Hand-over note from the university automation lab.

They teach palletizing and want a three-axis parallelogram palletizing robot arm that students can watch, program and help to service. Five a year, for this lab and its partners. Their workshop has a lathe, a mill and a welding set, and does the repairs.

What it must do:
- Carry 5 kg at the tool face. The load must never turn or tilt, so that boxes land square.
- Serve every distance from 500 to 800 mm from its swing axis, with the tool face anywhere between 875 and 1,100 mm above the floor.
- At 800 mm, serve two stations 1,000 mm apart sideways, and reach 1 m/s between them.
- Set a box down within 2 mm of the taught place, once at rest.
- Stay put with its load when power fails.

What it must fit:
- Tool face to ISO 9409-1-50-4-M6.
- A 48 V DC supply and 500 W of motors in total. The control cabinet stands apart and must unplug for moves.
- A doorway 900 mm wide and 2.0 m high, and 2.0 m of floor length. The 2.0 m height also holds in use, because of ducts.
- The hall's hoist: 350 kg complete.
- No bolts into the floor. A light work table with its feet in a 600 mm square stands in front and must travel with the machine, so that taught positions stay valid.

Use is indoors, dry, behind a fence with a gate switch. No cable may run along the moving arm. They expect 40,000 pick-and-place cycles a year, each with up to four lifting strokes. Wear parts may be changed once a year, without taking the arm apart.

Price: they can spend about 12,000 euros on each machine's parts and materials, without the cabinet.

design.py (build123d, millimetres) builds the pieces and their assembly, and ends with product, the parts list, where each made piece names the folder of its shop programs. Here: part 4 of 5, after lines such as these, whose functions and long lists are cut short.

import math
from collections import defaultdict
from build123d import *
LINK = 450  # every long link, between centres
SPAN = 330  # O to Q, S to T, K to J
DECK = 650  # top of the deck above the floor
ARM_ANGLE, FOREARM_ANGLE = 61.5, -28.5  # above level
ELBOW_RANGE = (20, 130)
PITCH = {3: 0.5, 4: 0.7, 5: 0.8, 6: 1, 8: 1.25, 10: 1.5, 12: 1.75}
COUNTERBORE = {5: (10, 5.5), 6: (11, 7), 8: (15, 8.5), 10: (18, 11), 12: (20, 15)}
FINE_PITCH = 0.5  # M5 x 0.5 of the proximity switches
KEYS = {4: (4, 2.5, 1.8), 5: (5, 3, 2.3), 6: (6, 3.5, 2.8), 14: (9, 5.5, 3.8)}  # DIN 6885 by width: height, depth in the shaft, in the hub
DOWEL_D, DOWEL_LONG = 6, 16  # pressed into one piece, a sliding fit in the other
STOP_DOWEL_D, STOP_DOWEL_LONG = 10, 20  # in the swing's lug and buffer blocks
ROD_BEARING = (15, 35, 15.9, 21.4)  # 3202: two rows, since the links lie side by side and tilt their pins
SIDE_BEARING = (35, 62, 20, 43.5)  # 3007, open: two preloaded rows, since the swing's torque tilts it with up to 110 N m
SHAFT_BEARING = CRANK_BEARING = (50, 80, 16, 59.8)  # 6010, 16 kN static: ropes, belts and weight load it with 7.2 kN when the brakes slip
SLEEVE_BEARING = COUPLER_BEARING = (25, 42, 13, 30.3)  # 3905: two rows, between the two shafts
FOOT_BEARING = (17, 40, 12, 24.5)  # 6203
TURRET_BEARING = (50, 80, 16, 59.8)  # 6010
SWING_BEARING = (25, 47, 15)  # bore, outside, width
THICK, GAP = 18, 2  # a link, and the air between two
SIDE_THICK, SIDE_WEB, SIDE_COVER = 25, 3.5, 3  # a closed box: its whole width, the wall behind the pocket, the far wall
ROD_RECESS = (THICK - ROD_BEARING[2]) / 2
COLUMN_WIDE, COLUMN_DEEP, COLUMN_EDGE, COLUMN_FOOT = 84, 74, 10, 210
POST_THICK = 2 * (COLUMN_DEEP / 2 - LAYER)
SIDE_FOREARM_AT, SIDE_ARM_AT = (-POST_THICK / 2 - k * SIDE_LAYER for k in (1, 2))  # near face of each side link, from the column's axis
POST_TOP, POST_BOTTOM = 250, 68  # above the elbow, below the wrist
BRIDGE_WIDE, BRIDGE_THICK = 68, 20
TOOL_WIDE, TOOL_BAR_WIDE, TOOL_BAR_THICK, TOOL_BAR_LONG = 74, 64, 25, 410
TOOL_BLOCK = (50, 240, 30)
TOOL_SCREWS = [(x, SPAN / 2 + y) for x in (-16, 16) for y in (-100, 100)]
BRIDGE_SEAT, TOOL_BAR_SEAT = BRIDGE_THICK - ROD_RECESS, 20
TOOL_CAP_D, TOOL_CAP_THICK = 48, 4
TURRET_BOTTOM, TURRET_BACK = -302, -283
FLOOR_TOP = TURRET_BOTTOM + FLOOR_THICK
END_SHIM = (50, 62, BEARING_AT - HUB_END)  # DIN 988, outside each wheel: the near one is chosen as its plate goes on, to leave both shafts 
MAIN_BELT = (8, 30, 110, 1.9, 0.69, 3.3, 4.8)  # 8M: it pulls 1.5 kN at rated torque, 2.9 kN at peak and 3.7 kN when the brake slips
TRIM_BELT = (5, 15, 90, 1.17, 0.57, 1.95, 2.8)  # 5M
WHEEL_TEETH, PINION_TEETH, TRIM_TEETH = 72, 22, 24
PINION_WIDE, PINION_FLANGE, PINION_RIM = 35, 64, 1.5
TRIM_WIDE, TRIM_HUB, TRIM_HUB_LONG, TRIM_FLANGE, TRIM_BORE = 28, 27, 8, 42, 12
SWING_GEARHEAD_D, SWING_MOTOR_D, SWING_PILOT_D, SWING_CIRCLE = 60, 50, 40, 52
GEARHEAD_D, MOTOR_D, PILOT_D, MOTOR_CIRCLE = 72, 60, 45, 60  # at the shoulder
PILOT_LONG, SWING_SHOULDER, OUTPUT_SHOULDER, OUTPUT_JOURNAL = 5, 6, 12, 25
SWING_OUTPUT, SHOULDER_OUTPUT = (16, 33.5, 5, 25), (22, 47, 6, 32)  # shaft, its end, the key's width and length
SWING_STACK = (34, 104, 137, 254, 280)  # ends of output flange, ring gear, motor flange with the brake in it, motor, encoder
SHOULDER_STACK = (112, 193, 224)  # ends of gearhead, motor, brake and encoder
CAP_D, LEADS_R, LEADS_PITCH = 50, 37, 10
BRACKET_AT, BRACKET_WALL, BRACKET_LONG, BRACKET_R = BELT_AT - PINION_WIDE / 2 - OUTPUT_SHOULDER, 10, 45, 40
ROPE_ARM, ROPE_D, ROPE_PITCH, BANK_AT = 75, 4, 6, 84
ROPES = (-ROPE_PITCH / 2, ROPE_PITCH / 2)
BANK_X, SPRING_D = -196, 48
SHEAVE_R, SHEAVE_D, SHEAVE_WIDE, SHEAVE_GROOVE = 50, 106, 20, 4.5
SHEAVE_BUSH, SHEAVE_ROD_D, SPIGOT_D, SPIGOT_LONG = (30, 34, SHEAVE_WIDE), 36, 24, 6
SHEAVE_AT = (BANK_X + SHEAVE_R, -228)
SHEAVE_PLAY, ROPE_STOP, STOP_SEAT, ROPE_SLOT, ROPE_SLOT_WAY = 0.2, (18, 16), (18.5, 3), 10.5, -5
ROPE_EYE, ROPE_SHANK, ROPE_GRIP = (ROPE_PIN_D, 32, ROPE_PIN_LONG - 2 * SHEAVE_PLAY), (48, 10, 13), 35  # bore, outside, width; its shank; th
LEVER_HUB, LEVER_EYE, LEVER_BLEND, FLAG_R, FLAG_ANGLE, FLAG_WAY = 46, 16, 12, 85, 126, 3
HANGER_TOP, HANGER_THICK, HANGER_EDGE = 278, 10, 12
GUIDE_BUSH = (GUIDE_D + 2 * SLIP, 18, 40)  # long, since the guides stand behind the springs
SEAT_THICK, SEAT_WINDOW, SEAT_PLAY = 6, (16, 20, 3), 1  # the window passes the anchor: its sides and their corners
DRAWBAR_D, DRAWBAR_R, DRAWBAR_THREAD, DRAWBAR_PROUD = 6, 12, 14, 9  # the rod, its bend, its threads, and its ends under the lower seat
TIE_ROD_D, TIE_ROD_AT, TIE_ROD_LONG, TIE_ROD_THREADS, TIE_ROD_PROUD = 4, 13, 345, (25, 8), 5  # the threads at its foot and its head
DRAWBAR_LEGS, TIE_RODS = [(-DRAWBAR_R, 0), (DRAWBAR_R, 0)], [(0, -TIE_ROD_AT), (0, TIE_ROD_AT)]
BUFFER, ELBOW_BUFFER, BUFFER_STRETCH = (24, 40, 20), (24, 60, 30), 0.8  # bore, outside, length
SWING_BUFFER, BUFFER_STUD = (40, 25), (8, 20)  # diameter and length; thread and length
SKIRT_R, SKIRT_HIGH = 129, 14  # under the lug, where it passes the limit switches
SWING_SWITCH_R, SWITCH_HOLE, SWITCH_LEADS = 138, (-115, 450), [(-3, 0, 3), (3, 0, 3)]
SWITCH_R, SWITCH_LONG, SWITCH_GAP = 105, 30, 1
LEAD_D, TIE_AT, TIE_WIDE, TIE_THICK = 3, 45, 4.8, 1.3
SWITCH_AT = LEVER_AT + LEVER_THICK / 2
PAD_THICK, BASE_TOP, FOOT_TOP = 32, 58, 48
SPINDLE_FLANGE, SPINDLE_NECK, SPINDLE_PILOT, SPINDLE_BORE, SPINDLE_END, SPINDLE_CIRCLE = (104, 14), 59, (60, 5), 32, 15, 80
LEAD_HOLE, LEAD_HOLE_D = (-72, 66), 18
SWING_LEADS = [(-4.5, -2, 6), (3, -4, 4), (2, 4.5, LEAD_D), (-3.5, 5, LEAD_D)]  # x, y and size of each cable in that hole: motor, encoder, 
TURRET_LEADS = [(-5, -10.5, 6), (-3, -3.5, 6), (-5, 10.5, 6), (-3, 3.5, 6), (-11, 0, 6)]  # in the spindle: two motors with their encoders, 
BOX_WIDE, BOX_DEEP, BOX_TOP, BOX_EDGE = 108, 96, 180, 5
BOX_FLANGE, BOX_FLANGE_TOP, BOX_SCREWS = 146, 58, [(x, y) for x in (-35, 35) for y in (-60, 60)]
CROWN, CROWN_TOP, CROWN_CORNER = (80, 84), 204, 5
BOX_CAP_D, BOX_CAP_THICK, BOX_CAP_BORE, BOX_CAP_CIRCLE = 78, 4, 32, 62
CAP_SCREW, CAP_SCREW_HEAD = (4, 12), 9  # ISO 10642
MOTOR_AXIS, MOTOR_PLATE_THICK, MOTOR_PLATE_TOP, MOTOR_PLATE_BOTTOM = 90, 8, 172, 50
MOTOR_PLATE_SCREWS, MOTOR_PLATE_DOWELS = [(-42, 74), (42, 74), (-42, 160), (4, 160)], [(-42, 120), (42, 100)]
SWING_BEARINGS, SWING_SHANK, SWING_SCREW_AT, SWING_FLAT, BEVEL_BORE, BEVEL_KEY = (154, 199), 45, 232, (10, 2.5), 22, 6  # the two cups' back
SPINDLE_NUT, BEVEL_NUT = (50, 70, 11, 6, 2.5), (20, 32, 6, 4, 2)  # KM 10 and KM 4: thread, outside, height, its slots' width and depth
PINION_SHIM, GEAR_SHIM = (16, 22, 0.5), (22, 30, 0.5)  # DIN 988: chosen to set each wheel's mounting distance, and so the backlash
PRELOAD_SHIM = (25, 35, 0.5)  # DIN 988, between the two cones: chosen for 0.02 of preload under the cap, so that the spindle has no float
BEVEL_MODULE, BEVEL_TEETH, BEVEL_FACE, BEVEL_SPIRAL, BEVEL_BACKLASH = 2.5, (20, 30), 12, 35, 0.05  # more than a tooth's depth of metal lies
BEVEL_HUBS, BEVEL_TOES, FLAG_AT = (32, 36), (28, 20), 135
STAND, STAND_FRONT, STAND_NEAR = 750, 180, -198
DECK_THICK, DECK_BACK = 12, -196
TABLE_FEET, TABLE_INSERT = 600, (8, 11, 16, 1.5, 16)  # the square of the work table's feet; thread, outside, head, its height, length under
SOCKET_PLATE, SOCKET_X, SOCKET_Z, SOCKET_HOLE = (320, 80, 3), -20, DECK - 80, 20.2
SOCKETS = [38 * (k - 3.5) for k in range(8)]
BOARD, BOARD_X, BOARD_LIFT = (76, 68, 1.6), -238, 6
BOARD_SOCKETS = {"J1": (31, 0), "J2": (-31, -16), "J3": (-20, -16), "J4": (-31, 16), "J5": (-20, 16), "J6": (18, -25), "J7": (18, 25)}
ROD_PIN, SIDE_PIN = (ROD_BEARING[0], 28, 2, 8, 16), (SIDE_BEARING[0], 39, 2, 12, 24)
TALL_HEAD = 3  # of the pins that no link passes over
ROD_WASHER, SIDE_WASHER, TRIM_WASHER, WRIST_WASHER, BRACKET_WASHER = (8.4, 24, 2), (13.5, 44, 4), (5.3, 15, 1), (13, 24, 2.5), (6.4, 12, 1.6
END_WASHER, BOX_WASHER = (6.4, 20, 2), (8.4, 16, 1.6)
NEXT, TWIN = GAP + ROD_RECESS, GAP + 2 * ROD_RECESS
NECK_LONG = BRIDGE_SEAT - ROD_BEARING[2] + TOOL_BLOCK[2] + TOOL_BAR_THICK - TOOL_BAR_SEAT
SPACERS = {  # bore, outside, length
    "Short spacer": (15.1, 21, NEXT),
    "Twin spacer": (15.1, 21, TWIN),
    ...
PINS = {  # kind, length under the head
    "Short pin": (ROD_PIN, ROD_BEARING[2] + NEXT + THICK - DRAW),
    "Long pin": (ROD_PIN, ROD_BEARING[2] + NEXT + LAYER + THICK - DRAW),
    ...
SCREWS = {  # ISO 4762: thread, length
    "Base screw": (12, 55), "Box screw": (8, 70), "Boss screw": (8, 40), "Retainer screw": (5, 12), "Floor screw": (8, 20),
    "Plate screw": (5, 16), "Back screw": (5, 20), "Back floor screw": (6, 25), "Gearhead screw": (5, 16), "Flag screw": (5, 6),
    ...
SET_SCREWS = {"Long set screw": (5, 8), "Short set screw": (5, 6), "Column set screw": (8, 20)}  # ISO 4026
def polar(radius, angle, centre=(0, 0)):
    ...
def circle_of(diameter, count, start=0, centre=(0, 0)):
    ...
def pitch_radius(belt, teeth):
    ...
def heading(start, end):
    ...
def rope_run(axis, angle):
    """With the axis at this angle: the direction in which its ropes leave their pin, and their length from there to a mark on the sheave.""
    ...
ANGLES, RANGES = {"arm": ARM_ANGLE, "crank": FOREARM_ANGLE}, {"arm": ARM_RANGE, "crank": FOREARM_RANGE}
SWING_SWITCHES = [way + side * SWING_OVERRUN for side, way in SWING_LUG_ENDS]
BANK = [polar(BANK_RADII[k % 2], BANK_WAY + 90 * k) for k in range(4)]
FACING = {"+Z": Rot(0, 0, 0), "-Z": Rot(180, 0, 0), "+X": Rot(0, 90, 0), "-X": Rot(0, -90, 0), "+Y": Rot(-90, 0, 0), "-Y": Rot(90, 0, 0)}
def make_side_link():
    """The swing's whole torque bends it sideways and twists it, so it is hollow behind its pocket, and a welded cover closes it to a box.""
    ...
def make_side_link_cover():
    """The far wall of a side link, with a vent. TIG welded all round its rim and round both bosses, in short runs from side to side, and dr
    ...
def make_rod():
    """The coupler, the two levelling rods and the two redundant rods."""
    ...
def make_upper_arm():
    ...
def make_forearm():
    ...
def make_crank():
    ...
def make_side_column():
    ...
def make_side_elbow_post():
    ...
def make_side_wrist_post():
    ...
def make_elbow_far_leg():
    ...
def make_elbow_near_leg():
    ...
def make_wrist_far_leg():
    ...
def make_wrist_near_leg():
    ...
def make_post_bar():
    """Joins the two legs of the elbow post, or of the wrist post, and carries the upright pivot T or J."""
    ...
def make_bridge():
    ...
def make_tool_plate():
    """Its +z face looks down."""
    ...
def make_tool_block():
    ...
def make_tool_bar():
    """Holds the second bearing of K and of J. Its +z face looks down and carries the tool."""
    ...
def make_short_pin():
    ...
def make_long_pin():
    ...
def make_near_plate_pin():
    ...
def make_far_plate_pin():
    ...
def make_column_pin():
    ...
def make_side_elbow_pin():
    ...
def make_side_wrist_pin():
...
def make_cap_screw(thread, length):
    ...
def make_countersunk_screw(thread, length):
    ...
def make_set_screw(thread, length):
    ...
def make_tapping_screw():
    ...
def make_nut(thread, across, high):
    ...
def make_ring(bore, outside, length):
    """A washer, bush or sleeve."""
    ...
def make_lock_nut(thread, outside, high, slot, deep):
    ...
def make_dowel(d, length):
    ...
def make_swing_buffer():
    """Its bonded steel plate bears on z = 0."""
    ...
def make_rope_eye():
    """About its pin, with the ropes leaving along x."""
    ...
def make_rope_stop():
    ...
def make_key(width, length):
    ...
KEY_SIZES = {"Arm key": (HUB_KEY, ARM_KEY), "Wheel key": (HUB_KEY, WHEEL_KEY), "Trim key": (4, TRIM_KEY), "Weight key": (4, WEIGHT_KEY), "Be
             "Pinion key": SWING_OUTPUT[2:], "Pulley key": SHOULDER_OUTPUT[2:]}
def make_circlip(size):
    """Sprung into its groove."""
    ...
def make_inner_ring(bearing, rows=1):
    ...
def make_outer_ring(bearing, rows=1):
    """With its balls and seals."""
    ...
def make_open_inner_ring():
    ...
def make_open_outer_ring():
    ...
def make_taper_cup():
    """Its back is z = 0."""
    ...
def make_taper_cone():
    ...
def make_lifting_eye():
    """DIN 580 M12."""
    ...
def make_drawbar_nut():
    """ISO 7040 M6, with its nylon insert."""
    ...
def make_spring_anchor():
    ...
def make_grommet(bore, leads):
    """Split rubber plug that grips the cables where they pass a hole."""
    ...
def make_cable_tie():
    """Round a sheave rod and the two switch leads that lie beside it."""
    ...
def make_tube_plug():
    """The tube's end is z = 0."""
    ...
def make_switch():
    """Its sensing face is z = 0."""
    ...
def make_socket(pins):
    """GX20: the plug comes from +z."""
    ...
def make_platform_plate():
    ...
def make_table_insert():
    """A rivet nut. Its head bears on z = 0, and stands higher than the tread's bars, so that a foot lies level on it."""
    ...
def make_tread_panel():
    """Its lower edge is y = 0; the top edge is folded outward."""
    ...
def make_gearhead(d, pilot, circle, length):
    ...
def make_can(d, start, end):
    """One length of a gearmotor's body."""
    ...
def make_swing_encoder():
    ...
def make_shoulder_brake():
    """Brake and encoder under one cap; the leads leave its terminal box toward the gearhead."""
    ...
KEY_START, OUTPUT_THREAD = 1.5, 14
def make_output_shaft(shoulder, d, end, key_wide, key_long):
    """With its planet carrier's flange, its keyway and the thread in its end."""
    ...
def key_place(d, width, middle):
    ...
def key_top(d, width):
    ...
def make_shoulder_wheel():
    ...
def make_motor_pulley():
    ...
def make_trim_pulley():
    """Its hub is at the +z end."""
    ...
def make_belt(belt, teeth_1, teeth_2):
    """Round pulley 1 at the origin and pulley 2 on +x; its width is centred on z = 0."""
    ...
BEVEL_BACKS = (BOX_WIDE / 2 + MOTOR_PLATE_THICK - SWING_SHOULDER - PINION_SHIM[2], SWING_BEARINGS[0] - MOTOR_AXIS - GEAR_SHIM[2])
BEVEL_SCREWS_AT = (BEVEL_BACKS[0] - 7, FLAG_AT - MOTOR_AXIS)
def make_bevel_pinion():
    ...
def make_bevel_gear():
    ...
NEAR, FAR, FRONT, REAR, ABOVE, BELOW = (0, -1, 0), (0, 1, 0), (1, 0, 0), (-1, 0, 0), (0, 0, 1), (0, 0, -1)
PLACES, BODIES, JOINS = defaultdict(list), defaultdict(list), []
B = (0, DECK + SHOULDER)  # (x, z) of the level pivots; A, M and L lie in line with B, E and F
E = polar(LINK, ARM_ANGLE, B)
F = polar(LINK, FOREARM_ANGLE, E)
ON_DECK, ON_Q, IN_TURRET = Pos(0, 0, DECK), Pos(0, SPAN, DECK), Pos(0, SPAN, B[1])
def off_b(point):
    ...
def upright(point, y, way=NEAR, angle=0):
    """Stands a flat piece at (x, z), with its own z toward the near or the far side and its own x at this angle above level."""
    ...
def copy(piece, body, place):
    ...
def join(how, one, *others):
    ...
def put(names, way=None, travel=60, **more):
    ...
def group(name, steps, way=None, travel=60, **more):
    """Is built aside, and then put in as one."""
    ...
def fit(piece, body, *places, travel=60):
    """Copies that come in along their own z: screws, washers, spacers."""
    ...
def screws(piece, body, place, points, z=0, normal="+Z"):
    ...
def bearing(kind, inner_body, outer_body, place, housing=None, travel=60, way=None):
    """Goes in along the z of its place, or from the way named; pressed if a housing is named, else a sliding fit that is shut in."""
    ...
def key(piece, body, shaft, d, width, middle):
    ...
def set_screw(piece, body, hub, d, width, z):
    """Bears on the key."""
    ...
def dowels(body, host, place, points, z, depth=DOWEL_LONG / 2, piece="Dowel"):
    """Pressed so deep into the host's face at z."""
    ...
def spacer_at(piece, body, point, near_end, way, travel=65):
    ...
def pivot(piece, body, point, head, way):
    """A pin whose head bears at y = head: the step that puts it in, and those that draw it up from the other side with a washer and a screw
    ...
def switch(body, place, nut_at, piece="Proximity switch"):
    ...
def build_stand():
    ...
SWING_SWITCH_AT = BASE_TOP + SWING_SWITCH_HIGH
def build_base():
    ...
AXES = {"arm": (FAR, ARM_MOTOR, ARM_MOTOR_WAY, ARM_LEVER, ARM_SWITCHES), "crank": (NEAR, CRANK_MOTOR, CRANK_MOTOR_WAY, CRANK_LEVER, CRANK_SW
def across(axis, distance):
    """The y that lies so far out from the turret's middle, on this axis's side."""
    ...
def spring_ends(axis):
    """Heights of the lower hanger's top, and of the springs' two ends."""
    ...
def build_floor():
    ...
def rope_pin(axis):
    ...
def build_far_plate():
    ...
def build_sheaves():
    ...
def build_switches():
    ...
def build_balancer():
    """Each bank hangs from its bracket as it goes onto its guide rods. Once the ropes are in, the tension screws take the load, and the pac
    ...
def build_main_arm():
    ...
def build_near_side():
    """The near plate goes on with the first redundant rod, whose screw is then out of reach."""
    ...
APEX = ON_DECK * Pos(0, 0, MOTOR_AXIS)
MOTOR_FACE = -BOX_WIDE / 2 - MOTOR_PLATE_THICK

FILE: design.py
def build_swing():
    cones, turned = (SWING_BEARINGS[0] + SWING_BEARING[2], SWING_BEARINGS[1] - SWING_BEARING[2]), ON_DECK * Rot(0, 0, 90)
    steps = put(copy("Bevel box", "frame", ON_DECK)) + bearing("Swing bearing", "column", "frame", ON_DECK * Pos(0, 0, SWING_BEARINGS[0]), travel=70)
    steps += fit("Swing inner spacer", "column", ON_DECK * Pos(0, 0, cones[0])) + fit("Preload shim", "column", ON_DECK * Pos(0, 0, cones[1] - PRELOAD_SHIM[2]))
    steps += bearing("Swing bearing", "column", "frame", ON_DECK * Pos(0, 0, SWING_BEARINGS[1]) * FACING["-Z"], way=ABOVE)
    steps += fit("Box cap", "frame", ON_DECK * Pos(0, 0, CROWN_TOP)) + fit("Cap screw", "frame", *[ON_DECK * Pos(x, y, CROWN_TOP + BOX_CAP_THICK) for x, y in BOX_CAP_HOLES], travel=30)
    column, spindle = copy("Side column", "column", upright(B, COLUMN_DEEP / 2)), copy("Swing spindle", "column", turned)
    join("press", column, spindle)
    screw = fit("Column set screw", "column", upright((0, DECK + SWING_SCREW_AT), SWING_BEARING[0] / 2 - SWING_FLAT[1] + SET_SCREWS["Column set screw"][1], FAR))
    steps += group("column", put(column) + put(spindle, BELOW) + screw, ABOVE, 180)
    steps += fit("Gear shim", "column", ON_DECK * Pos(0, 0, SWING_BEARINGS[0]) * FACING["-Z"], travel=130)
    steps += put(copy("Bevel key", "column", turned * key_place(BEVEL_BORE, BEVEL_KEY, BEVEL_KEY_AT)), path=[(0, 4, 0), (0, 0, -20), (80, 0, 0)])
    steps += put(copy("Bevel gear", "column", APEX * Rot(0, 0, 90)), BELOW, 130)
    steps += fit("Gear nut", "column", ON_DECK * Pos(0, 0, GEAR_TOE) * FACING["-Z"], travel=80)
    flag = key_top(BEVEL_BORE, BEVEL_KEY) + SCREWS["Flag screw"][1]
    steps += put(copy("Flag screw", "column", upright((0, DECK + FLAG_AT), flag, FAR)), path=[(0, 7, 0), (80, 0, 0)])
    face = flag + SCREWS["Flag screw"][0] + SWITCH_GAP
    steps += switch("frame", upright((0, DECK + FLAG_AT), face, FAR), BOX_DEEP / 2 - face)

    place, pinion = APEX * Pos(MOTOR_FACE, 0, 0) * Plane.YZ.location, APEX * FACING["-X"]
    parts = [copy(piece, "frame", place) for piece in ("Swing gearhead", "Swing ring gear", "Swing motor flange", "Swing motor", "Swing encoder")]
    motor = put(parts + [copy("Swing output shaft", "swing pinion", place * Rot(0, 0, 90))])
    motor += put(copy("Pinion shim", "swing pinion", pinion * Pos(0, 0, BEVEL_BACKS[0])), FRONT)
    motor += key("Pinion key", "swing pinion", place * Rot(0, 0, 90), SWING_OUTPUT[0], SWING_OUTPUT[2], SWING_SHOULDER + KEY_START + SWING_OUTPUT[3] / 2)
    drive = put(copy("Motor plate", "frame", place)) + group("swing gearmotor", motor, REAR)
    drive += screws("Gearhead screw", "frame", place, circle_of(SWING_CIRCLE, 4, 45), MOTOR_PLATE_THICK)
    drive += put(copy("Bevel pinion", "swing pinion", pinion), FRONT) + set_screw("Short set screw", "swing pinion", pinion, SWING_OUTPUT[0], SWING_OUTPUT[2], BEVEL_SCREWS_AT[0])
    toe = pinion * Pos(0, 0, BEVEL_TOES[0]) * FACING["-Z"]
    drive += fit("End washer", "swing pinion", toe) + screws("End screw", "swing pinion", toe, [(0, 0)], END_WASHER[2])
    steps += group("swing drive", drive, path=[(-3, 0, -4), (-60, 0, 0)])
    steps += dowels("frame", "Motor plate-1", place * FACING["-Z"], [(y, MOTOR_AXIS - z) for y, z in MOTOR_PLATE_DOWELS], 0, DOWEL_LONG)
    steps += screws("Gearhead screw", "frame", place, [(y, z - MOTOR_AXIS) for y, z in MOTOR_PLATE_SCREWS], 0, "-Z")
    steps = group("bevel box", steps, ABOVE, 80) + fit("Box washer", "frame", *[ON_DECK * Pos(x, y, BOX_FLANGE_TOP) for x, y in BOX_SCREWS])
    return steps + screws("Box screw", "frame", ON_DECK, BOX_SCREWS, BOX_FLANGE_TOP + BOX_WASHER[2])


def side_link(body, point, angle, near_face, ends):
    """Welded shut, then bored and painted, before its bearings are pressed in."""
    place = upright(point, near_face + SIDE_THICK, NEAR, angle)
    name, cover = copy("Side link", body, place), copy("Side link cover", body, place)
    join("weld", name, cover)
    steps = put(name) + put(cover, FAR)
    return steps + [step for along, post in ends.items() for step in bearing("Side bearing", post, body, place * Pos(along, 0, SIDE_THICK - SIDE_BEARING[2]), name)]


def build_side_arm():
    upper, lower = SIDE_ARM_AT, SIDE_FOREARM_AT
    ring = lambda layer: layer + SIDE_BEARING[2]
    pin_a, screw_a = pivot("Column pin", "column", B, upper, NEAR)
    pin_m, screw_m = pivot("Side elbow pin", "side elbow post", E, upper, NEAR)
    pin_l, screw_l = pivot("Side wrist pin", "side wrist post", F, lower, NEAR)
    arm = side_link("side arm", B, ARM_ANGLE, upper, {0: "column", LINK: "side elbow post"}) + pin_a + pin_m
    arm += spacer_at("Column spacer", "column", B, ring(upper), FAR, 90) + spacer_at("Side spacer", "side elbow post", E, ring(upper), FAR, 90)
    steps = group("side arm", arm, NEAR, 90) + screw_a
    steps += group("side forearm", side_link("side forearm", E, FOREARM_ANGLE, lower, {0: "side elbow post", LINK: "side wrist post"}) + pin_l, FAR, 70)
    for post, point, screw in (("Side elbow post", E, screw_m), ("Side wrist post", F, screw_l)):
        steps += spacer_at("Side spacer", post.lower(), point, ring(lower), FAR) + put(copy(post, post.lower(), upright(point, POST_THICK / 2)), FAR, 40) + screw
    return steps


# ---- The two crosswise links
BRIDGE_AT, TOOL_AT = Pos(E[0], 0, E[1] + POST_TOP), Pos(F[0], 0, F[1] - POST_BOTTOM) * Rot(0, 180, 0)
TOOL_FACE = GAP + BRIDGE_THICK + TOOL_BLOCK[2] + TOOL_BAR_THICK


def cross_link(piece, body, place, posts):
    name = copy(piece, body, place)
    depth = TOOL_BAR_THICK - TOOL_BAR_SEAT if piece == "Tool bar" else ROD_RECESS
    return put(name) + [step for y, post in posts.items() for step in bearing("Rod bearing", post, body, place * Pos(0, y, depth), name)]


def build_bridge_and_tool():
    """The tool is stacked on its two pins, and offered up as one."""
    each = lambda piece, place, posts, z, way, travel=60: put([copy(piece, post, place * Pos(0, y, z)) for y, post in posts.items()], way, travel)
    posts, head = {0: "side elbow post", SPAN: "elbow post"}, NEXT + ROD_BEARING[2]
    steps = each("Short spacer", BRIDGE_AT, posts, 0, ABOVE) + group("bridge", cross_link("Bridge", "bridge", BRIDGE_AT * Pos(0, 0, GAP), posts), ABOVE)
    steps += each("Bridge pin", BRIDGE_AT, posts, head, ABOVE) + each("Bridge screw", BRIDGE_AT, posts, head + TALL_HEAD, ABOVE)
    posts, cap = {0: "side wrist post", SPAN: "wrist post"}, head + NECK_LONG + ROD_BEARING[2]
    tool = cross_link("Tool bar", "tool", TOOL_AT * Pos(0, 0, TOOL_FACE - TOOL_BAR_THICK), posts) + each("Tool pin", TOOL_AT, posts, cap, BELOW, 100)
    tool += each("Tool neck", TOOL_AT, posts, head, ABOVE, 80) + put(copy("Tool block", "tool", TOOL_AT * Pos(0, 0, GAP + BRIDGE_THICK)), ABOVE)
    tool += group("tool plate", cross_link("Tool plate", "tool", TOOL_AT * Pos(0, 0, GAP), posts), ABOVE)
    tool += screws("Tool bar screw", "tool", TOOL_AT, TOOL_SCREWS, TOOL_FACE - COUNTERBORE[6][1]) + each("Short spacer", TOOL_AT, posts, 0, ABOVE)
    return steps + group("tool", tool, BELOW) + each("Tool pivot screw", TOOL_AT, posts, cap + TOOL_CAP_AT + TOOL_CAP_THICK, BELOW, 120)


# ================================================================ Ropes and cables
def cable(d, finish, *points):
    """Through (body, x, y, z), smoothly from each point to the next."""
    spots = [Vector(*point[1:]) for point in points]
    runs = [Vector(), *(end - start for start, end in zip(spots, spots[1:])), Vector()]
    ways = [before + after for before, after in zip(runs, runs[1:])]
    return {"d": d, "finish": finish, "through": [[point[0], [round(v, 1) for v in spot], [round(v, 3) for v in way.normalized()]] for point, spot, way in zip(points, spots, ways)]}


def balance_rope(axis, off):
    """Steel wire rope 7 x 19, 10 kN, swaged in matched pairs: from the eye on the lever, under the sheave and up to the stop in the lower hanger."""
    y, down = across(axis, BANK_AT) + off, rope_run(axis, ANGLES[axis])[0]
    points = [(body, *polar(ROPE_SHANK[0] - inside, down, rope_pin(axis))) for body, inside in ((axis, ROPE_GRIP), (f"{axis} eye", 0.7 * ROPE_GRIP), (f"{axis} eye", 0))]
    points += [("turret", *polar(SHEAVE_R, down + 90 - (down + 270) * k / 12, off_b(SHEAVE_AT))) for k in range(13)]
    points += [(f"{axis} hanger", BANK_X, spring_ends(axis)[0] + z) for z in (-HANGER_THICK - 5, ROPE_STOP[1] - STOP_SEAT[1])]
    return cable(ROPE_D, "steel", *[(body, x, y, z) for body, x, z in points])


def in_turret(*points):
    return [("turret", x, SPAN + v, B[1] + z) for x, v, z in points]


def from_socket(k):
    x, y = SOCKET_X + SOCKETS[k], STAND_NEAR + STAND
    return [("frame", x, y - reach, SOCKET_Z) for reach in (13.5, 45)]


def up_the_spindle(k):
    """With a hanging bight under the deck, which takes up the turret's swing."""
    x, v, _ = TURRET_LEADS[k - 2]
    bight = ("frame", (SOCKET_X + SOCKETS[k] + 2 * x) / 3, SPAN + 80 + 3 * v, SOCKET_Z - 50 + 2 * v)
    return from_socket(k) + [bight, ("frame", x, SPAN + v, DECK - 50), ("frame", x, SPAN + v, DECK)] + in_turret(*[(x, v, TURRET_BOTTOM + z) for z in (-40, 3, 8)])


def to_terminal_box(axis, k):
    way, motor = AXES[axis][:2]
    x, z, end = motor[0] - way[1] * LEADS_R, motor[1] + k * LEADS_PITCH, way[1] * (BRACKET_AT - SHOULDER_STACK[1] - 2)
    return in_turret((x, end + way[1] * 45, z), (x, end + way[1] * 20, z), (x, end, z))


def to_board(name):
    x, v = BOARD_SOCKETS[name]
    return in_turret(*[(BOARD_X + x, v, FLOOR_TOP + BOARD_LIFT + BOARD[2] + z) for z in (25, 8)])


def switch_lead(axis, k, name):
    side, angle, rear = AXES[axis][0][1], AXES[axis][4][k], FLAG_R + SWITCH_GAP + SWITCH_LONG
    at = lambda radius, way, v: (polar(radius, way)[0], side * v, polar(radius, way)[1])
    lane = 82 - 4 * k
    points = [at(rear, angle, SWITCH_AT), at(rear + 3, angle, SWITCH_AT), at(rear + 11, angle - 3, SWITCH_AT - 11)] + [at(rear - 4, way, lane) for way in range(round(angle) - 15, -50, -30)]
    x, z = polar((SHEAVE_ROD_D + LEAD_D) / 2 + 0.1, 90 + 4.7 * (1 - 2 * k), SHEAVE_AT)  # tied on top of the sheaves' rod
    points += [(30, side * (lane - 10), -150), (-50, side * (lane - 14), -185), (x + 22, side * (lane - 16), z + 8), *[(x, side * (TIE_AT + v), z) for v in (7, 0, -7)]]
    points += [(x - 14, side * (lane - 58), z + 6), (-215, side * (lane - 60), -200), (BOARD_X + BOARD_SOCKETS[name][0] + 5, side * 17, -225)]
    return cable(LEAD_D, "black rubber", *in_turret(*points), *to_board(name))


def up_the_lead_hole(k, lead):
    x, y = LEAD_HOLE[0] + lead[0], LEAD_HOLE[1] + lead[1]
    return from_socket(k) + [("frame", x, y + 90, SOCKET_Z), ("frame", x, y + 20, SOCKET_Z + 15)] + [("frame", x, y, DECK + z) for z in (-DECK_THICK - 15, -DECK_THICK, FOOT_TOP - 2, FOOT_TOP + 5)]

def swing_switch_lead(way, lead):
    """Round the base's flange, and down through the deck."""
    at = lambda radius, angle, z: ("frame", *polar(radius, angle, (0, SPAN)), DECK + z)
    rear, end = SKIRT_R + SWITCH_GAP + SWITCH_LONG, heading((0, SPAN), SWITCH_HOLE)
    x, y = SWITCH_HOLE[0] + lead[0], SWITCH_HOLE[1] + lead[1]
    points = [at(rear, way, SWING_SWITCH_AT), at(rear + 5, way, SWING_SWITCH_AT), at(rear + 15, way, SWING_SWITCH_AT - 12)]
    points += [at(rear + 8, way + (end - way) * k / 4, z) for k, z in ((1, 35), (2, 30), (3, 30))]
    points += [("frame", x, y, DECK + z) for z in (12, 0, -DECK_THICK, -DECK_THICK - 15)] + [("frame", 0, y - 10, SOCKET_Z + 25)]
    return cable(LEAD_D, "black rubber", *points, *from_socket(7)[::-1])


def all_cables():
    axis, floor = DECK + MOTOR_AXIS, FLOOR_TOP + 7
    swing_lead = lambda *points: [("frame", MOTOR_FACE - back, y, axis + z) for back, y, z in points]
    home = key_top(BEVEL_BORE, BEVEL_KEY) + sum(SCREWS["Flag screw"]) + SWITCH_GAP + SWITCH_LONG
    return [
        *[balance_rope(axis, off) for axis in AXES for off in ROPES],
        *map(swing_switch_lead, SWING_SWITCHES, SWITCH_LEADS[::-1]),
        cable(LEAD_D, "black rubber", *up_the_lead_hole(7, SWING_LEADS[3]), *swing_lead((40, 60, -20), (SWING_STACK[1], 40, -28), (SWING_STACK[1] + 16, 27, -27), (SWING_STACK[1] + 16, 21, -21))),
        cable(6, "black rubber", *up_the_lead_hole(0, SWING_LEADS[0]), *swing_lead((45, 46, -8), (150, 36, 0), (SWING_STACK[3] - 5, 38, 0), (SWING_STACK[3] + 20, 34, 0), (SWING_STACK[3] + 14, 21, 0), (SWING_STACK[3], 20, 0))),
        cable(4, "grey plastic", *up_the_lead_hole(1, SWING_LEADS[1]), *swing_lead((14, 46, 10), (40, 16, 30), (100, 0, 33), (200, 0, 40), (250, 0, 31), (SWING_STACK[4] - 16, 0, 27), (SWING_STACK[4] - 10, 0, 15))),
        cable(LEAD_D, "black rubber", *up_the_lead_hole(1, SWING_LEADS[2]), ("frame", -45, 82, DECK + FLAG_AT - 25), ("frame", -10, 76, DECK + FLAG_AT), ("frame", 0, home + 6, DECK + FLAG_AT), ("frame", 0, home, DECK + FLAG_AT)),
        cable(6, "black rubber", *up_the_spindle(2), *in_turret((-5, -20, -265)), *to_terminal_box("arm", -1)),
        cable(6, "grey plastic", *up_the_spindle(3), *in_turret((-4, -14, -255)), *to_terminal_box("arm", 0)),
        cable(6, "black rubber", *up_the_spindle(4), *in_turret((-7, 22, -262)), *to_terminal_box("crank", -1)),
        cable(6, "grey plastic", *up_the_spindle(5), *in_turret((-7, 14, -250)), *to_terminal_box("crank", 0)),
        cable(6, "grey plastic", *up_the_spindle(6), *in_turret((-18, 0, floor), (-34, 0, floor), (-62, 0, floor - 1), (-100, 0, floor), (-160, 0, -255), (-190, 0, -240)), *to_board("J1")),
        cable(4, "black rubber", *to_board("J6")[::-1], *in_turret((-200, -25, -242), (-120, -25, floor), (-35, -25, floor), (-10, -30, -255), (-7, -42, -232)), *to_terminal_box("arm", 1)),
        cable(4, "black rubber", *to_board("J7")[::-1], *in_turret((-200, 25, -242), (-120, 30, floor), (-35, 32, floor), (-4, 34, -258), (-6, 44, -228)), *to_terminal_box("crank", 1)),
        *[switch_lead(*lead) for lead in (("crank", 1, "J2"), ("crank", 0, "J3"), ("arm", 1, "J4"), ("arm", 0, "J5"))],
    ]


# ================================================================ Joints
def hinge(name, on, moves, at, axis=NEAR, **more):
    return {"name": name, "type": "hinge", "on": on, "moves": moves, "at": at, "axis": axis, **more}


def level(point, layer):
    """The middle of a level pivot's bearing, in the link whose near face is at y = layer."""
    return point[0], layer + THICK / 2, point[1]


def rope_ratios(axis):
    """For a degree of the axis, as means over its range: how far the ropes' eye turns on its pin, and how far the lower hanger rises."""
    low, high = RANGES[axis]
    (way_0, out_0), (way_1, out_1) = rope_run(axis, low), rope_run(axis, high)
    return round((way_1 - way_0) / (high - low) - 1, 2), round((out_0 - out_1) / (high - low), 2)


def thread(male, d, start, end, pitch=None):
    return {"male": male, "d": d, "pitch": pitch or PITCH[d], "from": start, "to": end}


def on_axis(male, d, start, end, pitch=None):
    return thread(male, d, (0, 0, start), (0, 0, end), pitch)


def radial(outside, bore, key_width, z):
    """A set screw's thread, through a hub into its keyway."""
    return thread(False, 5, (outside / 2, 0, z), (bore / 2 + KEYS[key_width][2], 0, z))


def bought(name, finish, material="steel", grams=None, threads=None):
    return {"bought": name, "finish": finish, "material": material, **({"grams": grams} if grams else {}), **({"threads": threads} if threads else {})}


def made(material, finish, *names):
    return {name: {"folder": name.lower().replace(" ", "_"), "material": material, "finish": finish} for name in names}


if __name__ == "__main__":
    order = build_stand() + build_base() + build_floor() + build_far_plate() + build_main_arm() + build_sheaves() + build_near_side() + build_switches()
    order += build_balancer() + build_swing() + build_side_arm() + build_bridge_and_tool()
    copies = lambda piece, shape: [place * shape for place in PLACES[piece]]
    cap_screws = lambda piece: copies(piece, make_cap_screw(*SCREWS[piece]))
    assembly = Compound(children=[
        *copies("Skid", make_skid()),  # Skid
        *copies("Cross bearer", make_cross_bearer()),  # Cross bearer
        *copies("Stand rail", make_stand_rail()),  # Stand rail
        *copies("Front rail", make_front_rail()),  # Front rail
        *copies("Deck", make_deck()),  # Deck
        *copies("Socket plate", make_socket_plate()),  # Socket plate
        *copies("Corner leg", make_corner_leg()),  # Corner leg
        *copies("Panel bearer", make_panel_bearer()),  # Panel bearer
        *copies("Middle leg", make_middle_leg()),  # Middle leg
        *copies("Tube plug", make_tube_plug()),  # Tube plug
        *copies("Power socket", make_socket(4)),  # Power socket
        *copies("Signal socket", make_socket(8)),  # Signal socket
        *copies("Socket nut", make_nut(20, 23, 2)),  # Socket nut
        *copies("Platform plate", make_platform_plate()),  # Platform plate
        *copies("Table insert", make_table_insert()),  # Table insert
        *copies("Panel screw", make_tapping_screw()),  # Panel screw
        *copies("Tread panel", make_tread_panel()),  # Tread panel
        *copies("Lifting eye", make_lifting_eye()),  # Lifting eye
        *copies("Base", make_base()),  # Base
        *copies("Turret boss", make_turret_boss()),  # Turret boss
        *cap_screws("Boss screw"),  # Boss screw
        *copies("Turret bearing inner ring", make_inner_ring(TURRET_BEARING)),  # Turret bearing inner ring
        *copies("Turret bearing outer ring", make_outer_ring(TURRET_BEARING)),  # Turret bearing outer ring
        *copies("Turret outer spacer", make_turret_outer_spacer()),  # Turret outer spacer
        *copies("Turret inner spacer", make_turret_inner_spacer()),  # Turret inner spacer
        *copies("Bearing retainer", make_bearing_retainer()),  # Bearing retainer
        *cap_screws("Retainer screw"),  # Retainer screw
        *copies("Turret spindle", make_turret_spindle()),  # Turret spindle
        *copies("Spindle nut", make_lock_nut(*SPINDLE_NUT)),  # Spindle nut
        *copies("Spindle grommet", make_grommet(SPINDLE_BORE, TURRET_LEADS)),  # Spindle grommet
        *copies("Lead grommet", make_grommet(LEAD_HOLE_D, SWING_LEADS)),  # Lead grommet
        *copies("Switch grommet", make_grommet(LEAD_HOLE_D, SWITCH_LEADS)),  # Switch grommet
        *copies("Foot bearing inner ring", make_inner_ring(FOOT_BEARING)),  # Foot bearing inner ring
        *copies("Foot bearing outer ring", make_outer_ring(FOOT_BEARING)),  # Foot bearing outer ring
        *copies("Stop post", make_stop_post()),  # Stop post
        *copies("Buffer", make_ring(*BUFFER)),  # Buffer
        *cap_screws("Stop screw"),  # Stop screw
        *copies("Stop dowel", make_dowel(STOP_DOWEL_D, STOP_DOWEL_LONG)),  # Stop dowel
        *copies("Buffer block", make_buffer_block()),  # Buffer block
        *copies("Swing buffer", make_swing_buffer()),  # Swing buffer
        *cap_screws("Block screw"),  # Block screw
        *copies("Swing switch post", make_swing_switch_post()),  # Swing switch post
        *copies("Swing limit switch", make_switch()),  # Swing limit switch
        *copies("Foot pad", make_foot_pad()),  # Foot pad
        *cap_screws("Base screw"),  # Base screw
        *copies("Turret floor", make_turret_floor()),  # Turret floor
        *copies("Guide rod", make_guide_rod()),  # Guide rod
        *copies("Dowel", make_dowel(DOWEL_D, DOWEL_LONG)),  # Dowel
        *copies("Swing lug", make_swing_lug()),  # Swing lug
        *cap_screws("Lug screw"),  # Lug screw
        *copies("Belt shim", make_belt_shim()),  # Belt shim
        *copies("Arm motor bracket", make_arm_motor_bracket()),  # Arm motor bracket
        *copies("Crank motor bracket", make_crank_motor_bracket()),  # Crank motor bracket
        *copies("Bracket washer", make_ring(*BRACKET_WASHER)),  # Bracket washer
        *cap_screws("Bracket screw"),  # Bracket screw
        *cap_screws("Floor screw"),  # Floor screw
        *copies("Shoulder gearhead", make_gearhead(GEARHEAD_D, PILOT_D, MOTOR_CIRCLE, SHOULDER_STACK[0])),  # Shoulder gearhead
        *copies("Shoulder motor", make_can(MOTOR_D, *SHOULDER_STACK[:2])),  # Shoulder motor
        *copies("Shoulder brake", make_shoulder_brake()),  # Shoulder brake
        *copies("Shoulder output shaft", make_output_shaft(OUTPUT_SHOULDER, *SHOULDER_OUTPUT)),  # Shoulder output shaft
        *cap_screws("Gearhead screw"),  # Gearhead screw
        *copies("Motor pulley", make_motor_pulley()),  # Motor pulley
        *copies("Pulley key", make_key(*KEY_SIZES["Pulley key"])),  # Pulley key
        *copies("Long set screw", make_set_screw(*SET_SCREWS["Long set screw"])),  # Long set screw
        *copies("Board spacer", make_ring(3.2, 6, BOARD_LIFT)),  # Board spacer
        *copies("Brake board", make_brake_board()),  # Brake board
        *cap_screws("Board screw"),  # Board screw
        *copies("Lower hanger", make_lower_hanger()),  # Lower hanger
        *copies("Guide bush", make_ring(*GUIDE_BUSH)),  # Guide bush
        *copies("Spring anchor", make_spring_anchor()),  # Spring anchor
        *copies("Rope stop", make_rope_stop()),  # Rope stop
        *copies("Far plate", make_far_plate()),  # Far plate
        *copies("Switch post", make_switch_post()),  # Switch post
        *copies("Bearing housing", make_bearing_housing()),  # Bearing housing
        *cap_screws("Housing screw"),  # Housing screw
        *copies("Shaft bearing inner ring", make_inner_ring(SHAFT_BEARING)),  # Shaft bearing inner ring
        *copies("Shaft bearing outer ring", make_outer_ring(SHAFT_BEARING)),  # Shaft bearing outer ring
        *copies("Rod bearing inner ring", make_inner_ring(ROD_BEARING, 2)),  # Rod bearing inner ring
        *copies("Rod bearing outer ring", make_outer_ring(ROD_BEARING, 2)),  # Rod bearing outer ring
        *copies("Trim shaft", make_trim_shaft()),  # Trim shaft
        *copies("Twin spacer", make_twin_spacer()),  # Twin spacer
        *copies("Weight key", make_key(*KEY_SIZES["Weight key"])),  # Weight key
        *copies("Trim pulley", make_trim_pulley()),  # Trim pulley
        *copies("Short set screw", make_set_screw(*SET_SCREWS["Short set screw"])),  # Short set screw
        *copies("Trim weight", make_trim_weight()),  # Trim weight
        *copies("Trim washer", make_ring(*TRIM_WASHER)),  # Trim washer
        *cap_screws("Trim screw"),  # Trim screw
        *cap_screws("Plate screw"),  # Plate screw
        *copies("Arm shaft", make_arm_shaft()),  # Arm shaft
        *copies("Arm key", make_key(*KEY_SIZES["Arm key"])),  # Arm key
        *copies("Upper arm", make_upper_arm()),  # Upper arm
        *copies("Elbow stop post", make_elbow_stop_post()),  # Elbow stop post
        *copies("Elbow buffer", make_ring(*ELBOW_BUFFER)),  # Elbow buffer
        *cap_screws("Elbow stop screw"),  # Elbow stop screw
        *copies("Arm spacer", make_arm_spacer()),  # Arm spacer
        *copies("Balance lever", make_balance_lever()),  # Balance lever
        *copies("Rope pin", make_rope_pin()),  # Rope pin
        *cap_screws("Rope pin screw"),  # Rope pin screw
        *copies("Rope eye", make_rope_eye()),  # Rope eye
        *copies("Shoulder wheel", make_shoulder_wheel()),  # Shoulder wheel
        *cap_screws("Arm hub screw"),  # Arm hub screw
        *copies("Coupler bearing inner ring", make_inner_ring(COUPLER_BEARING, 2)),  # Coupler bearing inner ring
        *copies("Coupler bearing outer ring", make_outer_ring(COUPLER_BEARING, 2)),  # Coupler bearing outer ring
        *copies("Sleeve bearing inner ring", make_inner_ring(SLEEVE_BEARING, 2)),  # Sleeve bearing inner ring
        *copies("Sleeve bearing outer ring", make_outer_ring(SLEEVE_BEARING, 2)),  # Sleeve bearing outer ring
        *copies("Crank shaft", make_crank_shaft()),  # Crank shaft
        *copies("Crank lever", make_crank_lever()),  # Crank lever
        *cap_screws("Wheel screw"),  # Wheel screw
        *copies("Wheel key", make_key(*KEY_SIZES["Wheel key"])),  # Wheel key
        *copies("Crank", make_crank()),  # Crank
        *cap_screws("Crank screw"),  # Crank screw
        *copies("End shim", make_ring(*END_SHIM)),  # End shim
        *copies("Short spacer", make_short_spacer()),  # Short spacer
        *copies("Rod", make_rod()),  # Rod
        *copies("Short pin", make_short_pin()),  # Short pin
        *copies("Pivot washer", make_ring(*ROD_WASHER)),  # Pivot washer
        *cap_screws("Pivot screw"),  # Pivot screw
        *copies("Trim key", make_key(*KEY_SIZES["Trim key"])),  # Trim key
        *copies("Shoulder belt", make_belt(MAIN_BELT, WHEEL_TEETH, PINION_TEETH)),  # Shoulder belt
        *copies("Trim belt", make_belt(TRIM_BELT, TRIM_TEETH, TRIM_TEETH)),  # Trim belt
        *copies("Sheave rod", make_sheave_rod()),  # Sheave rod
        *copies("Sheave", make_sheave()),  # Sheave
        *copies("Sheave bush", make_ring(*SHEAVE_BUSH)),  # Sheave bush
        *copies("Sheave circlip", make_circlip(SHEAVE_BUSH[0])),  # Sheave circlip
        *copies("Near plate", make_near_plate()),  # Near plate
        *copies("Crank bearing inner ring", make_inner_ring(CRANK_BEARING)),  # Crank bearing inner ring
        *copies("Crank bearing outer ring", make_outer_ring(CRANK_BEARING)),  # Crank bearing outer ring
        *copies("Proximity switch", make_switch()),  # Proximity switch
        *copies("Switch nut", make_nut(5, 8, 2.5)),  # Switch nut
        *copies("Cable tie", make_cable_tie()),  # Cable tie
        *copies("Back plate", make_back_plate()),  # Back plate
        *copies("Spring bracket", make_spring_bracket()),  # Spring bracket
        *cap_screws("Spring bracket screw"),  # Spring bracket screw
        *cap_screws("Tension screw"),  # Tension screw
        *copies("Tension nut", make_nut(8, 13, 4)),  # Tension nut
        *copies("Upper hanger", make_upper_hanger()),  # Upper hanger
        *copies("Arm spring", make_arm_spring()),  # Arm spring
        *copies("Crank spring", make_crank_spring()),  # Crank spring
        *copies("Spring guide", make_spring_guide()),  # Spring guide
        *copies("Arm drawbar", make_arm_drawbar()),  # Arm drawbar
        *copies("Crank drawbar", make_crank_drawbar()),  # Crank drawbar
        *copies("Drawbar nut", make_drawbar_nut()),  # Drawbar nut
        *copies("Upper spring seat", make_upper_spring_seat()),  # Upper spring seat
        *copies("Lower spring seat", make_lower_spring_seat()),  # Lower spring seat
        *copies("Tie rod", make_tie_rod()),  # Tie rod
        *copies("Tie rod nut", make_nut(TIE_ROD_D, 7, 3.2)),  # Tie rod nut
        *cap_screws("Back screw"),  # Back screw
        *cap_screws("Back floor screw"),  # Back floor screw
        *copies("Forearm", make_forearm()),  # Forearm
        *copies("Elbow far leg", make_elbow_far_leg()),  # Elbow far leg
        *copies("Long pin", make_long_pin()),  # Long pin
        *copies("Post bar", make_post_bar()),  # Post bar
        *copies("Elbow near leg", make_elbow_near_leg()),  # Elbow near leg
        *cap_screws("Leg screw"),  # Leg screw
        *copies("Wrist far leg", make_wrist_far_leg()),  # Wrist far leg
        *copies("Wrist near leg", make_wrist_near_leg()),  # Wrist near leg
        *copies("Long spacer", make_long_spacer()),  # Long spacer
        *copies("Nut pin", make_nut_pin()),  # Nut pin
        *copies("Wrist washer", make_ring(*WRIST_WASHER)),  # Wrist washer
        *copies("Wrist nut", make_nut(12, 18, 10.8)),  # Wrist nut
        *copies("Plate spacer", make_plate_spacer()),  # Plate spacer
        *copies("Far plate pin", make_far_plate_pin()),  # Far plate pin
        *copies("Near plate pin", make_near_plate_pin()),  # Near plate pin
        *copies("End washer", make_ring(*END_WASHER)),  # End washer
        *cap_screws("End screw"),  # End screw
        *copies("Bevel box", make_bevel_box()),  # Bevel box
        *copies("Swing bearing inner ring", make_taper_cone()),  # Swing bearing inner ring
        *copies("Swing bearing outer ring", make_taper_cup()),  # Swing bearing outer ring
        *copies("Swing inner spacer", make_swing_inner_spacer()),  # Swing inner spacer
        *copies("Preload shim", make_ring(*PRELOAD_SHIM)),  # Preload shim
        *copies("Box cap", make_box_cap()),  # Box cap
        *copies("Cap screw", make_countersunk_screw(*CAP_SCREW)),  # Cap screw
        *copies("Side column", make_side_column()),  # Side column
        *copies("Swing spindle", make_swing_spindle()),  # Swing spindle
        *copies("Column set screw", make_set_screw(*SET_SCREWS["Column set screw"])),  # Column set screw
        *copies("Gear shim", make_ring(*GEAR_SHIM)),  # Gear shim
        *copies("Gear nut", make_lock_nut(*BEVEL_NUT)),  # Gear nut
        *copies("Bevel key", make_key(*KEY_SIZES["Bevel key"])),  # Bevel key
        *copies("Bevel gear", make_bevel_gear()),  # Bevel gear
        *cap_screws("Flag screw"),  # Flag screw
        *copies("Swing gearhead", make_gearhead(SWING_GEARHEAD_D, SWING_PILOT_D, SWING_CIRCLE, SWING_STACK[0])),  # Swing gearhead
        *copies("Swing ring gear", make_can(SWING_GEARHEAD_D, *SWING_STACK[:2])),  # Swing ring gear
        *copies("Swing motor flange", make_can(SWING_GEARHEAD_D, *SWING_STACK[1:3])),  # Swing motor flange
        *copies("Swing motor", make_can(SWING_MOTOR_D, *SWING_STACK[2:4])),  # Swing motor
        *copies("Swing encoder", make_swing_encoder()),  # Swing encoder
        *copies("Motor plate", make_motor_plate()),  # Motor plate
        *copies("Swing output shaft", make_output_shaft(SWING_SHOULDER, *SWING_OUTPUT)),  # Swing output shaft
        *copies("Bevel pinion", make_bevel_pinion()),  # Bevel pinion
        *copies("Pinion shim", make_ring(*PINION_SHIM)),  # Pinion shim
        *copies("Pinion key", make_key(*KEY_SIZES["Pinion key"])),  # Pinion key
        *copies("Box washer", make_ring(*BOX_WASHER)),  # Box washer
        *cap_screws("Box screw"),  # Box screw
        *copies("Side spacer", make_side_spacer()),  # Side spacer
        *copies("Side link", make_side_link()),  # Side link
        *copies("Side link cover", make_side_link_cover()),  # Side link cover
        *copies("Side bearing inner ring", make_open_inner_ring()),  # Side bearing inner ring
        *copies("Side bearing outer ring", make_open_outer_ring()),  # Side bearing outer ring
        *copies("Column pin", make_column_pin()),  # Column pin
        *copies("Side pivot washer", make_ring(*SIDE_WASHER)),  # Side pivot washer
        *cap_screws("Side pivot screw"),  # Side pivot screw
        *copies("Column spacer", make_column_spacer()),  # Column spacer
        *copies("Side elbow post", make_side_elbow_post()),  # Side elbow post
        *copies("Side elbow pin", make_side_elbow_pin()),  # Side elbow pin
        *copies("Side wrist post", make_side_wrist_post()),  # Side wrist post
        *copies("Side wrist pin", make_side_wrist_pin()),  # Side wrist pin
        *copies("Bridge", make_bridge()),  # Bridge
        *copies("Bridge pin", make_bridge_pin()),  # Bridge pin
        *cap_screws("Bridge screw"),  # Bridge screw
        *copies("Tool plate", make_tool_plate()),  # Tool plate
        *copies("Tool neck", make_tool_neck()),  # Tool neck
        *copies("Tool block", make_tool_block()),  # Tool block
        *copies("Tool bar", make_tool_bar()),  # Tool bar
        *cap_screws("Tool bar screw"),  # Tool bar screw
        *copies("Tool pin", make_tool_pin()),  # Tool pin
        *cap_screws("Tool pivot screw"),  # Tool pivot screw
    ])

    ORANGE, DARK = "#f47a12 paint", "blackened steel"
    SWING_MOTOR = "DC servo gearmotor, brushed, 48 V 200 W, planetary gearhead 100:1, 3 arcmin, output in taper rollers for 3 kN radial and 2.4 kN axial, spring brake 0.5 Nm 24 V 0.3 A, encoder 500 lines"
    SHOULDER_MOTOR = "DC servo gearmotor, brushed, 48 V 150 W, planetary gearhead 130:1, output in taper rollers for 4.5 kN radial, spring brake 0.8 Nm 24 V 0.4 A, encoder 500 lines"
    BEVEL_PAIR = "spiral bevel gear, module 2.5, {} teeth, hardened and lapped as a pair"
    flange_threads = lambda circle: [thread(False, 5, (x, y, 0), (x, y, -14)) for x, y in circle_of(circle, 4, 45)]
    bearings = {
        "Rod bearing": ("double row angular contact ball bearing 3202-2RS, 15 x 35 x 15.9", (18, 48)),
        "Foot bearing": ("BEARING 6203", None),
        "Swing bearing": ("taper roller bearing 32005, 25 x 47 x 15", (74, 36)),
        "Side bearing": ("double row angular contact ball bearing 3007, open, clearance C2, 35 x 62 x 20", (70, 150)),
        **dict.fromkeys(("Sleeve bearing", "Coupler bearing"), ("double row angular contact ball bearing 3905-2RS, 25 x 42 x 13", (20, 45))),
        **dict.fromkeys(("Shaft bearing", "Crank bearing", "Turret bearing"), ("deep groove ball bearing 6010-2RS, 50 x 80 x 16", (85, 175))),
    }
    painted_screws = ("Box screw", "Plate screw", "Back screw", "Back floor screw", "Spring bracket screw", "Pivot screw", "Side pivot screw", "Leg screw", "Bridge screw")
    pieces = {
        **made("mild steel S235", ORANGE, "Base", "Turret boss", "Bearing retainer", "Bevel box", "Motor plate", "Side column", "Side link", "Side elbow post", "Side wrist post", "Bridge", "Tool plate",
               "Turret floor", "Near plate", "Far plate", "Back plate", "Upper arm", "Forearm", "Crank", "Rod", "Elbow far leg", "Elbow near leg", "Wrist far leg", "Wrist near leg", "Post bar",
               "Spring bracket", "Upper hanger", "Lower hanger", "Trim weight", "Swing lug", "Buffer block", "Bearing housing", "Box cap", "Side link cover"),
        **made("alloy steel 42CrMo4", ORANGE, *[name for name, (kind, _) in PINS.items() if kind != SIDE_PIN], "Nut pin", "Bridge pin", "Balance lever", "Crank lever"),
        **made("alloy steel 42CrMo4", "steel", "Sheave rod", "Rope pin"),
        **made("steel C45", ORANGE, *[name for name, (kind, _) in PINS.items() if kind == SIDE_PIN], "Tool neck", "Turret spindle", "Trim shaft"),
        **made("steel C45", "steel", "Arm shaft", "Crank shaft", "Swing spindle", "Sheave"),
        **made("hardened shaft steel", "steel", "Guide rod"),
        **made("steel C45", "#c9b66a zinc", "Tool pin"),
        **made("free-cutting steel 11SMnPb30", DARK, "Switch post", "Swing switch post", "Stop post", "Elbow stop post", *[name for name, (bore, *_) in SPACERS.items() if bore < SIDE_PIN[0]]),
        **made("mild steel S235", DARK, "Upper spring seat", "Lower spring seat", *[name for name, (bore, *_) in SPACERS.items() if bore > SIDE_PIN[0]]),
        **made("aluminium 6061-T6", "aluminium", "Foot pad", "Arm motor bracket", "Crank motor bracket"),
        **made("aluminium 6061-T6", "#b09a48 anodised aluminium", "Tool block", "Tool bar"),
        **made("stainless steel 304", "stainless steel", "Skid", "Corner leg", "Middle leg", "Stand rail", "Front rail", "Cross bearer", "Panel bearer", "Deck", "Socket plate", "Belt shim"),
        **made("spring steel", DARK, "Arm spring", "Crank spring"),
        **made("alloy steel 42CrMo4", DARK, "Arm drawbar", "Crank drawbar"),
        **made("steel C45", DARK, "Tie rod"),
        **made("acetal (POM)", "black plastic", "Spring guide"),
        **made("FR4", "green plastic", "Brake board"),
        **{name: {"bought": f"ISO4762 M{d}x{length}", "finish": ORANGE if name in painted_screws else DARK} for name, (d, length) in SCREWS.items()},
        **{name: {"bought": f"ISO4026 M{d}x{length}"} for name, (d, length) in SET_SCREWS.items()},
        **{f"{kind} {ring} ring": bought(name, DARK, "bearing steel 100Cr6", grams and grams[k]) for kind, (name, grams) in bearings.items() for k, ring in enumerate(("inner", "outer"))},
        **{name: bought(f"parallel key DIN6885 A {width} x {KEYS[width][0]} x {length}, steel C45", "steel") for name, (width, length) in KEY_SIZES.items()},
        "Tension screw": bought("socket cap screw M8 x 180, threaded to the head, 12.9", ORANGE, threads=[on_axis(True, 8, -SCREWS["Tension screw"][1], 0)]),
        "Bracket washer": {"bought": "ISO7089 M6"},
        "Box washer": {"bought": "ISO7089 M8", "finish": ORANGE},
        "Cap screw": {"bought": "ISO10642 M{}x{}".format(*CAP_SCREW), "finish": DARK},
        "Panel screw": {"bought": "TAPPING 4.8x13"},
        "Wrist washer": {"bought": "ISO7089 M12"},
        "Wrist nut": {"bought": "ISO4032 M12"},
        "Tension nut": {"bought": "ISO4035 M8", "finish": ORANGE},
        "Drawbar nut": {"bought": f"ISO7040 M{DRAWBAR_D}", "finish": DARK},
        "Tie rod nut": {"bought": f"ISO4032 M{TIE_ROD_D}"},
        "Switch nut": {"bought": "ISO4035 M5x0.5"},
        "Dowel": {"bought": f"ISO2338 {DOWEL_D}x{DOWEL_LONG}"},
        "Stop dowel": {"bought": f"ISO2338 {STOP_DOWEL_D}x{STOP_DOWEL_LONG}"},
        **{name: bought("shim ring DIN 988 {} x {} x {}".format(*size), "steel") for name, size in (("End shim", END_SHIM), ("Gear shim", GEAR_SHIM), ("Pinion shim", PINION_SHIM), ("Preload shim", PRELOAD_SHIM))},

        **{name: bought("polyurethane buffer ring, 90 Shore A, {} x {} x {}".format(*size), "black rubber", "polyurethane rubber") for name, size in (("Buffer", BUFFER), ("Elbow buffer", ELBOW_BUFFER))},
        "Swing buffer": bought("solid polyurethane buffer, 90 Shore A, {} x {}, on a steel plate with a stud M{} x {}".format(*SWING_BUFFER, *BUFFER_STUD), "black rubber", "polyurethane rubber", 65,
                               [on_axis(True, BUFFER_STUD[0], -BUFFER_STUD[1], 0)]),
        "End washer": bought("body washer M6, 20 x 2", "zinc steel"),
        "Pivot washer": bought("large washer ISO7093 M8, 24 x 2", ORANGE),
        "Side pivot washer": bought("extra large washer ISO7094 M12, 44 x 4", ORANGE),
        "Trim washer": bought("large washer ISO7093 M5, 15 x 1", "zinc steel"),
        "Spindle nut": bought("bearing lock nut KM10, M50 x 1.5", "steel", threads=[on_axis(False, 50, 0, 11, 1.5)]),
        "Gear nut": bought("bearing lock nut KM4, M20 x 1", "steel", threads=[on_axis(False, BEVEL_NUT[0], 0, BEVEL_NUT[2], 1)]),
        "Sheave circlip": bought("shaft circlip DIN 471 30 x 1.5, groove 28.6 x 1.6", DARK, "spring steel") | {"flexible": True},
        "Sheave bush": bought("wrapped composite bush 30 x 34 x 20", "steel"),
        "Guide bush": bought("bronze bush with graphite plugs, 12 x 18 x 40", "bronze", "bronze"),
        "Board spacer": bought("aluminium round spacer M3 x 6, plain, outside 6", "aluminium", "aluminium"),
        "Spring anchor": bought("spring anchor post M8, hole 8", ORANGE, threads=[on_axis(True, 8, -9, 0)]),
        "Spindle grommet": bought("split rubber cable grommet for a 32 mm hole, 5 cables", "black rubber", "rubber NBR"),
        "Lead grommet": bought("split rubber cable grommet for an 18 mm hole, 4 cables", "black rubber", "rubber NBR"),
        "Switch grommet": bought("split rubber cable grommet for an 18 mm hole, 2 cables", "black rubber", "rubber NBR"),
        "Cable tie": bought("black nylon cable tie, 4.8 wide, 220 N", "black plastic", "pa66", 1.45),
        "Tube plug": bought("tube end plug or cap, plug for tube 40 x 40 x 1-2.5", "black plastic", "polyethylene", 9),
        "Rope stop": bought("swaged steel button stop for two 4 mm wire ropes, 20 kN", "steel"),
        "Rope eye": bought("swaged steel eye terminal for two 4 mm wire ropes, 20 kN, with a composite bush of 20 mm", "steel"),
        "Lifting eye": bought("eye bolt DIN580 M12, 340 kg, steel C15E, zinc-plated", "zinc steel", "forged steel C15E", 163, [on_axis(True, 12, -20.5, 0)]),
        "Tread panel": bought("aluminium five-bar tread plate, 3 mm, sold cut, drilled and folded to size", "aluminium", "aluminium 5052-H32"),
        "Platform plate": bought("aluminium five-bar tread plate, 3 mm, sold cut and drilled to size", "aluminium", "aluminium 5052-H32"),
        "Table insert": bought("blind rivet nut M8, flat head, for 3 mm plate, hole 11", "zinc steel", threads=[on_axis(False, TABLE_INSERT[0], TABLE_INSERT[3], -TABLE_INSERT[4])]),
        "Power socket": bought("GX20-4 keyed panel socket, rear mounted, 250 V 10 A", "chrome", "zinc", 22, [on_axis(True, 20, 0, 13, 1)]),
        "Signal socket": bought("GX20-8 keyed panel socket, rear mounted, 250 V 5 A", "chrome", "zinc", 22, [on_axis(True, 20, 0, 13, 1)]),
        "Socket nut": bought("panel nut M20 x 1, 23 across flats", "chrome", "brass", threads=[on_axis(False, 20, 0, 2, 1)]),
        "Proximity switch": bought("inductive proximity switch M5 x 0.5, 1.5 mm, PNP, 10 to 30 V, 10 mA", "stainless steel", "stainless steel", 6, [on_axis(True, 5, 0, SWITCH_LONG - 3, FINE_PITCH)]),
        "Swing limit switch": bought("inductive proximity switch M5 x 0.5, 1.5 mm, PNP, normally closed, 10 to 30 V, 10 mA", "stainless steel", "stainless steel", 6, [on_axis(True, 5, 0, SWITCH_LONG - 3, FINE_PITCH)]),
        "Shoulder wheel": bought("timing pulley HTD 8M, 72 teeth, 30 mm belt, bore 50, keyway, six holes on 70, one face recessed", "aluminium", "aluminium"),
        "Motor pulley": bought("timing pulley HTD 8M, 22 teeth, 30 mm belt, bore 22, keyway", "steel", threads=[radial(2 * pitch_radius(MAIN_BELT, PINION_TEETH) - 9, SHOULDER_OUTPUT[0], SHOULDER_OUTPUT[2], PINION_WIDE / 2)]),
        "Trim pulley": bought("timing pulley HTD 5M, 24 teeth, 15 mm belt, bore 12, keyway", "aluminium", "aluminium", threads=[radial(TRIM_HUB, TRIM_BORE, 4, TRIM_WIDE - TRIM_HUB_LONG / 2)]),
        "Shoulder belt": bought("timing belt HTD 880-8M-30, high-torque grade with carbon cord", "black rubber", "rubber CR"),
        "Trim belt": bought("timing belt HTD 450-5M-15", "black rubber", "rubber CR"),
        "Bevel pinion": bought(BEVEL_PAIR.format(BEVEL_TEETH[0]), "steel", "hardened steel", threads=[radial(BEVEL_HUBS[0], SWING_OUTPUT[0], SWING_OUTPUT[2], BEVEL_SCREWS_AT[0])]),
        "Bevel gear": bought(BEVEL_PAIR.format(BEVEL_TEETH[1]), "steel", "hardened steel", threads=[radial(BEVEL_HUBS[1], BEVEL_BORE, BEVEL_KEY, BEVEL_SCREWS_AT[1])]),
        "Swing gearhead": bought(SWING_MOTOR, "aluminium", "aluminium", 450, flange_threads(SWING_CIRCLE)),
        "Swing ring gear": bought(SWING_MOTOR, DARK, grams=1100),
        "Swing motor flange": bought(SWING_MOTOR, "aluminium", "aluminium", 260),
        "Swing motor": bought(SWING_MOTOR, "black paint", grams=1150),
        "Swing encoder": bought(SWING_MOTOR, "black plastic", "PC", 40),
        "Swing output shaft": bought(SWING_MOTOR, "steel", grams=200, threads=[on_axis(False, 6, SWING_OUTPUT[1], SWING_OUTPUT[1] - OUTPUT_THREAD)]),
        "Shoulder gearhead": bought(SHOULDER_MOTOR, "steel", grams=2400, threads=flange_threads(MOTOR_CIRCLE)),
        "Shoulder motor": bought(SHOULDER_MOTOR, "black paint", grams=1200),
        "Shoulder brake": bought(SHOULDER_MOTOR, "black paint", "aluminium", 300),
        "Shoulder output shaft": bought(SHOULDER_MOTOR, "steel", grams=300, threads=[on_axis(False, 6, SHOULDER_OUTPUT[1], SHOULDER_OUTPUT[1] - OUTPUT_THREAD)]),
    }
    pieces["Upper hanger"]["threads"] = [thread(False, 8, (x, y, HANGER_THICK), (x, y, 0)) for x, y in [(0, 0), *BANK]]
    pieces["Upper spring seat"]["threads"] = [thread(False, TIE_ROD_D, (x, y, SEAT_THICK), (x, y, 0)) for x, y in TIE_RODS]
    pieces["Tie rod"]["threads"] = [on_axis(True, TIE_ROD_D, 0, TIE_ROD_THREADS[0]), on_axis(True, TIE_ROD_D, TIE_ROD_LONG, TIE_ROD_LONG - TIE_ROD_THREADS[1])]

    ranges = {axis: [angle - ANGLES[axis] for angle in RANGES[axis]] for axis in AXES}
    eye_ratios, ratios = ({axis: rope_ratios(axis)[k] for axis in AXES} for k in (0, 1))
    elbow = [ARM_ANGLE - FOREARM_ANGLE - angle for angle in ELBOW_RANGE[::-1]]
    bridge_z, tool_z = E[1] + POST_TOP + NEXT + ROD_BEARING[2] / 2, F[1] - POST_BOTTOM - NEXT - ROD_BEARING[2] / 2
    product = {
        "name": "Three-axis translational palletizing arm with interconnected parallelograms and spring balance",
        "yearly": 5,
        "pieces": pieces,
        "bodies": dict(BODIES),
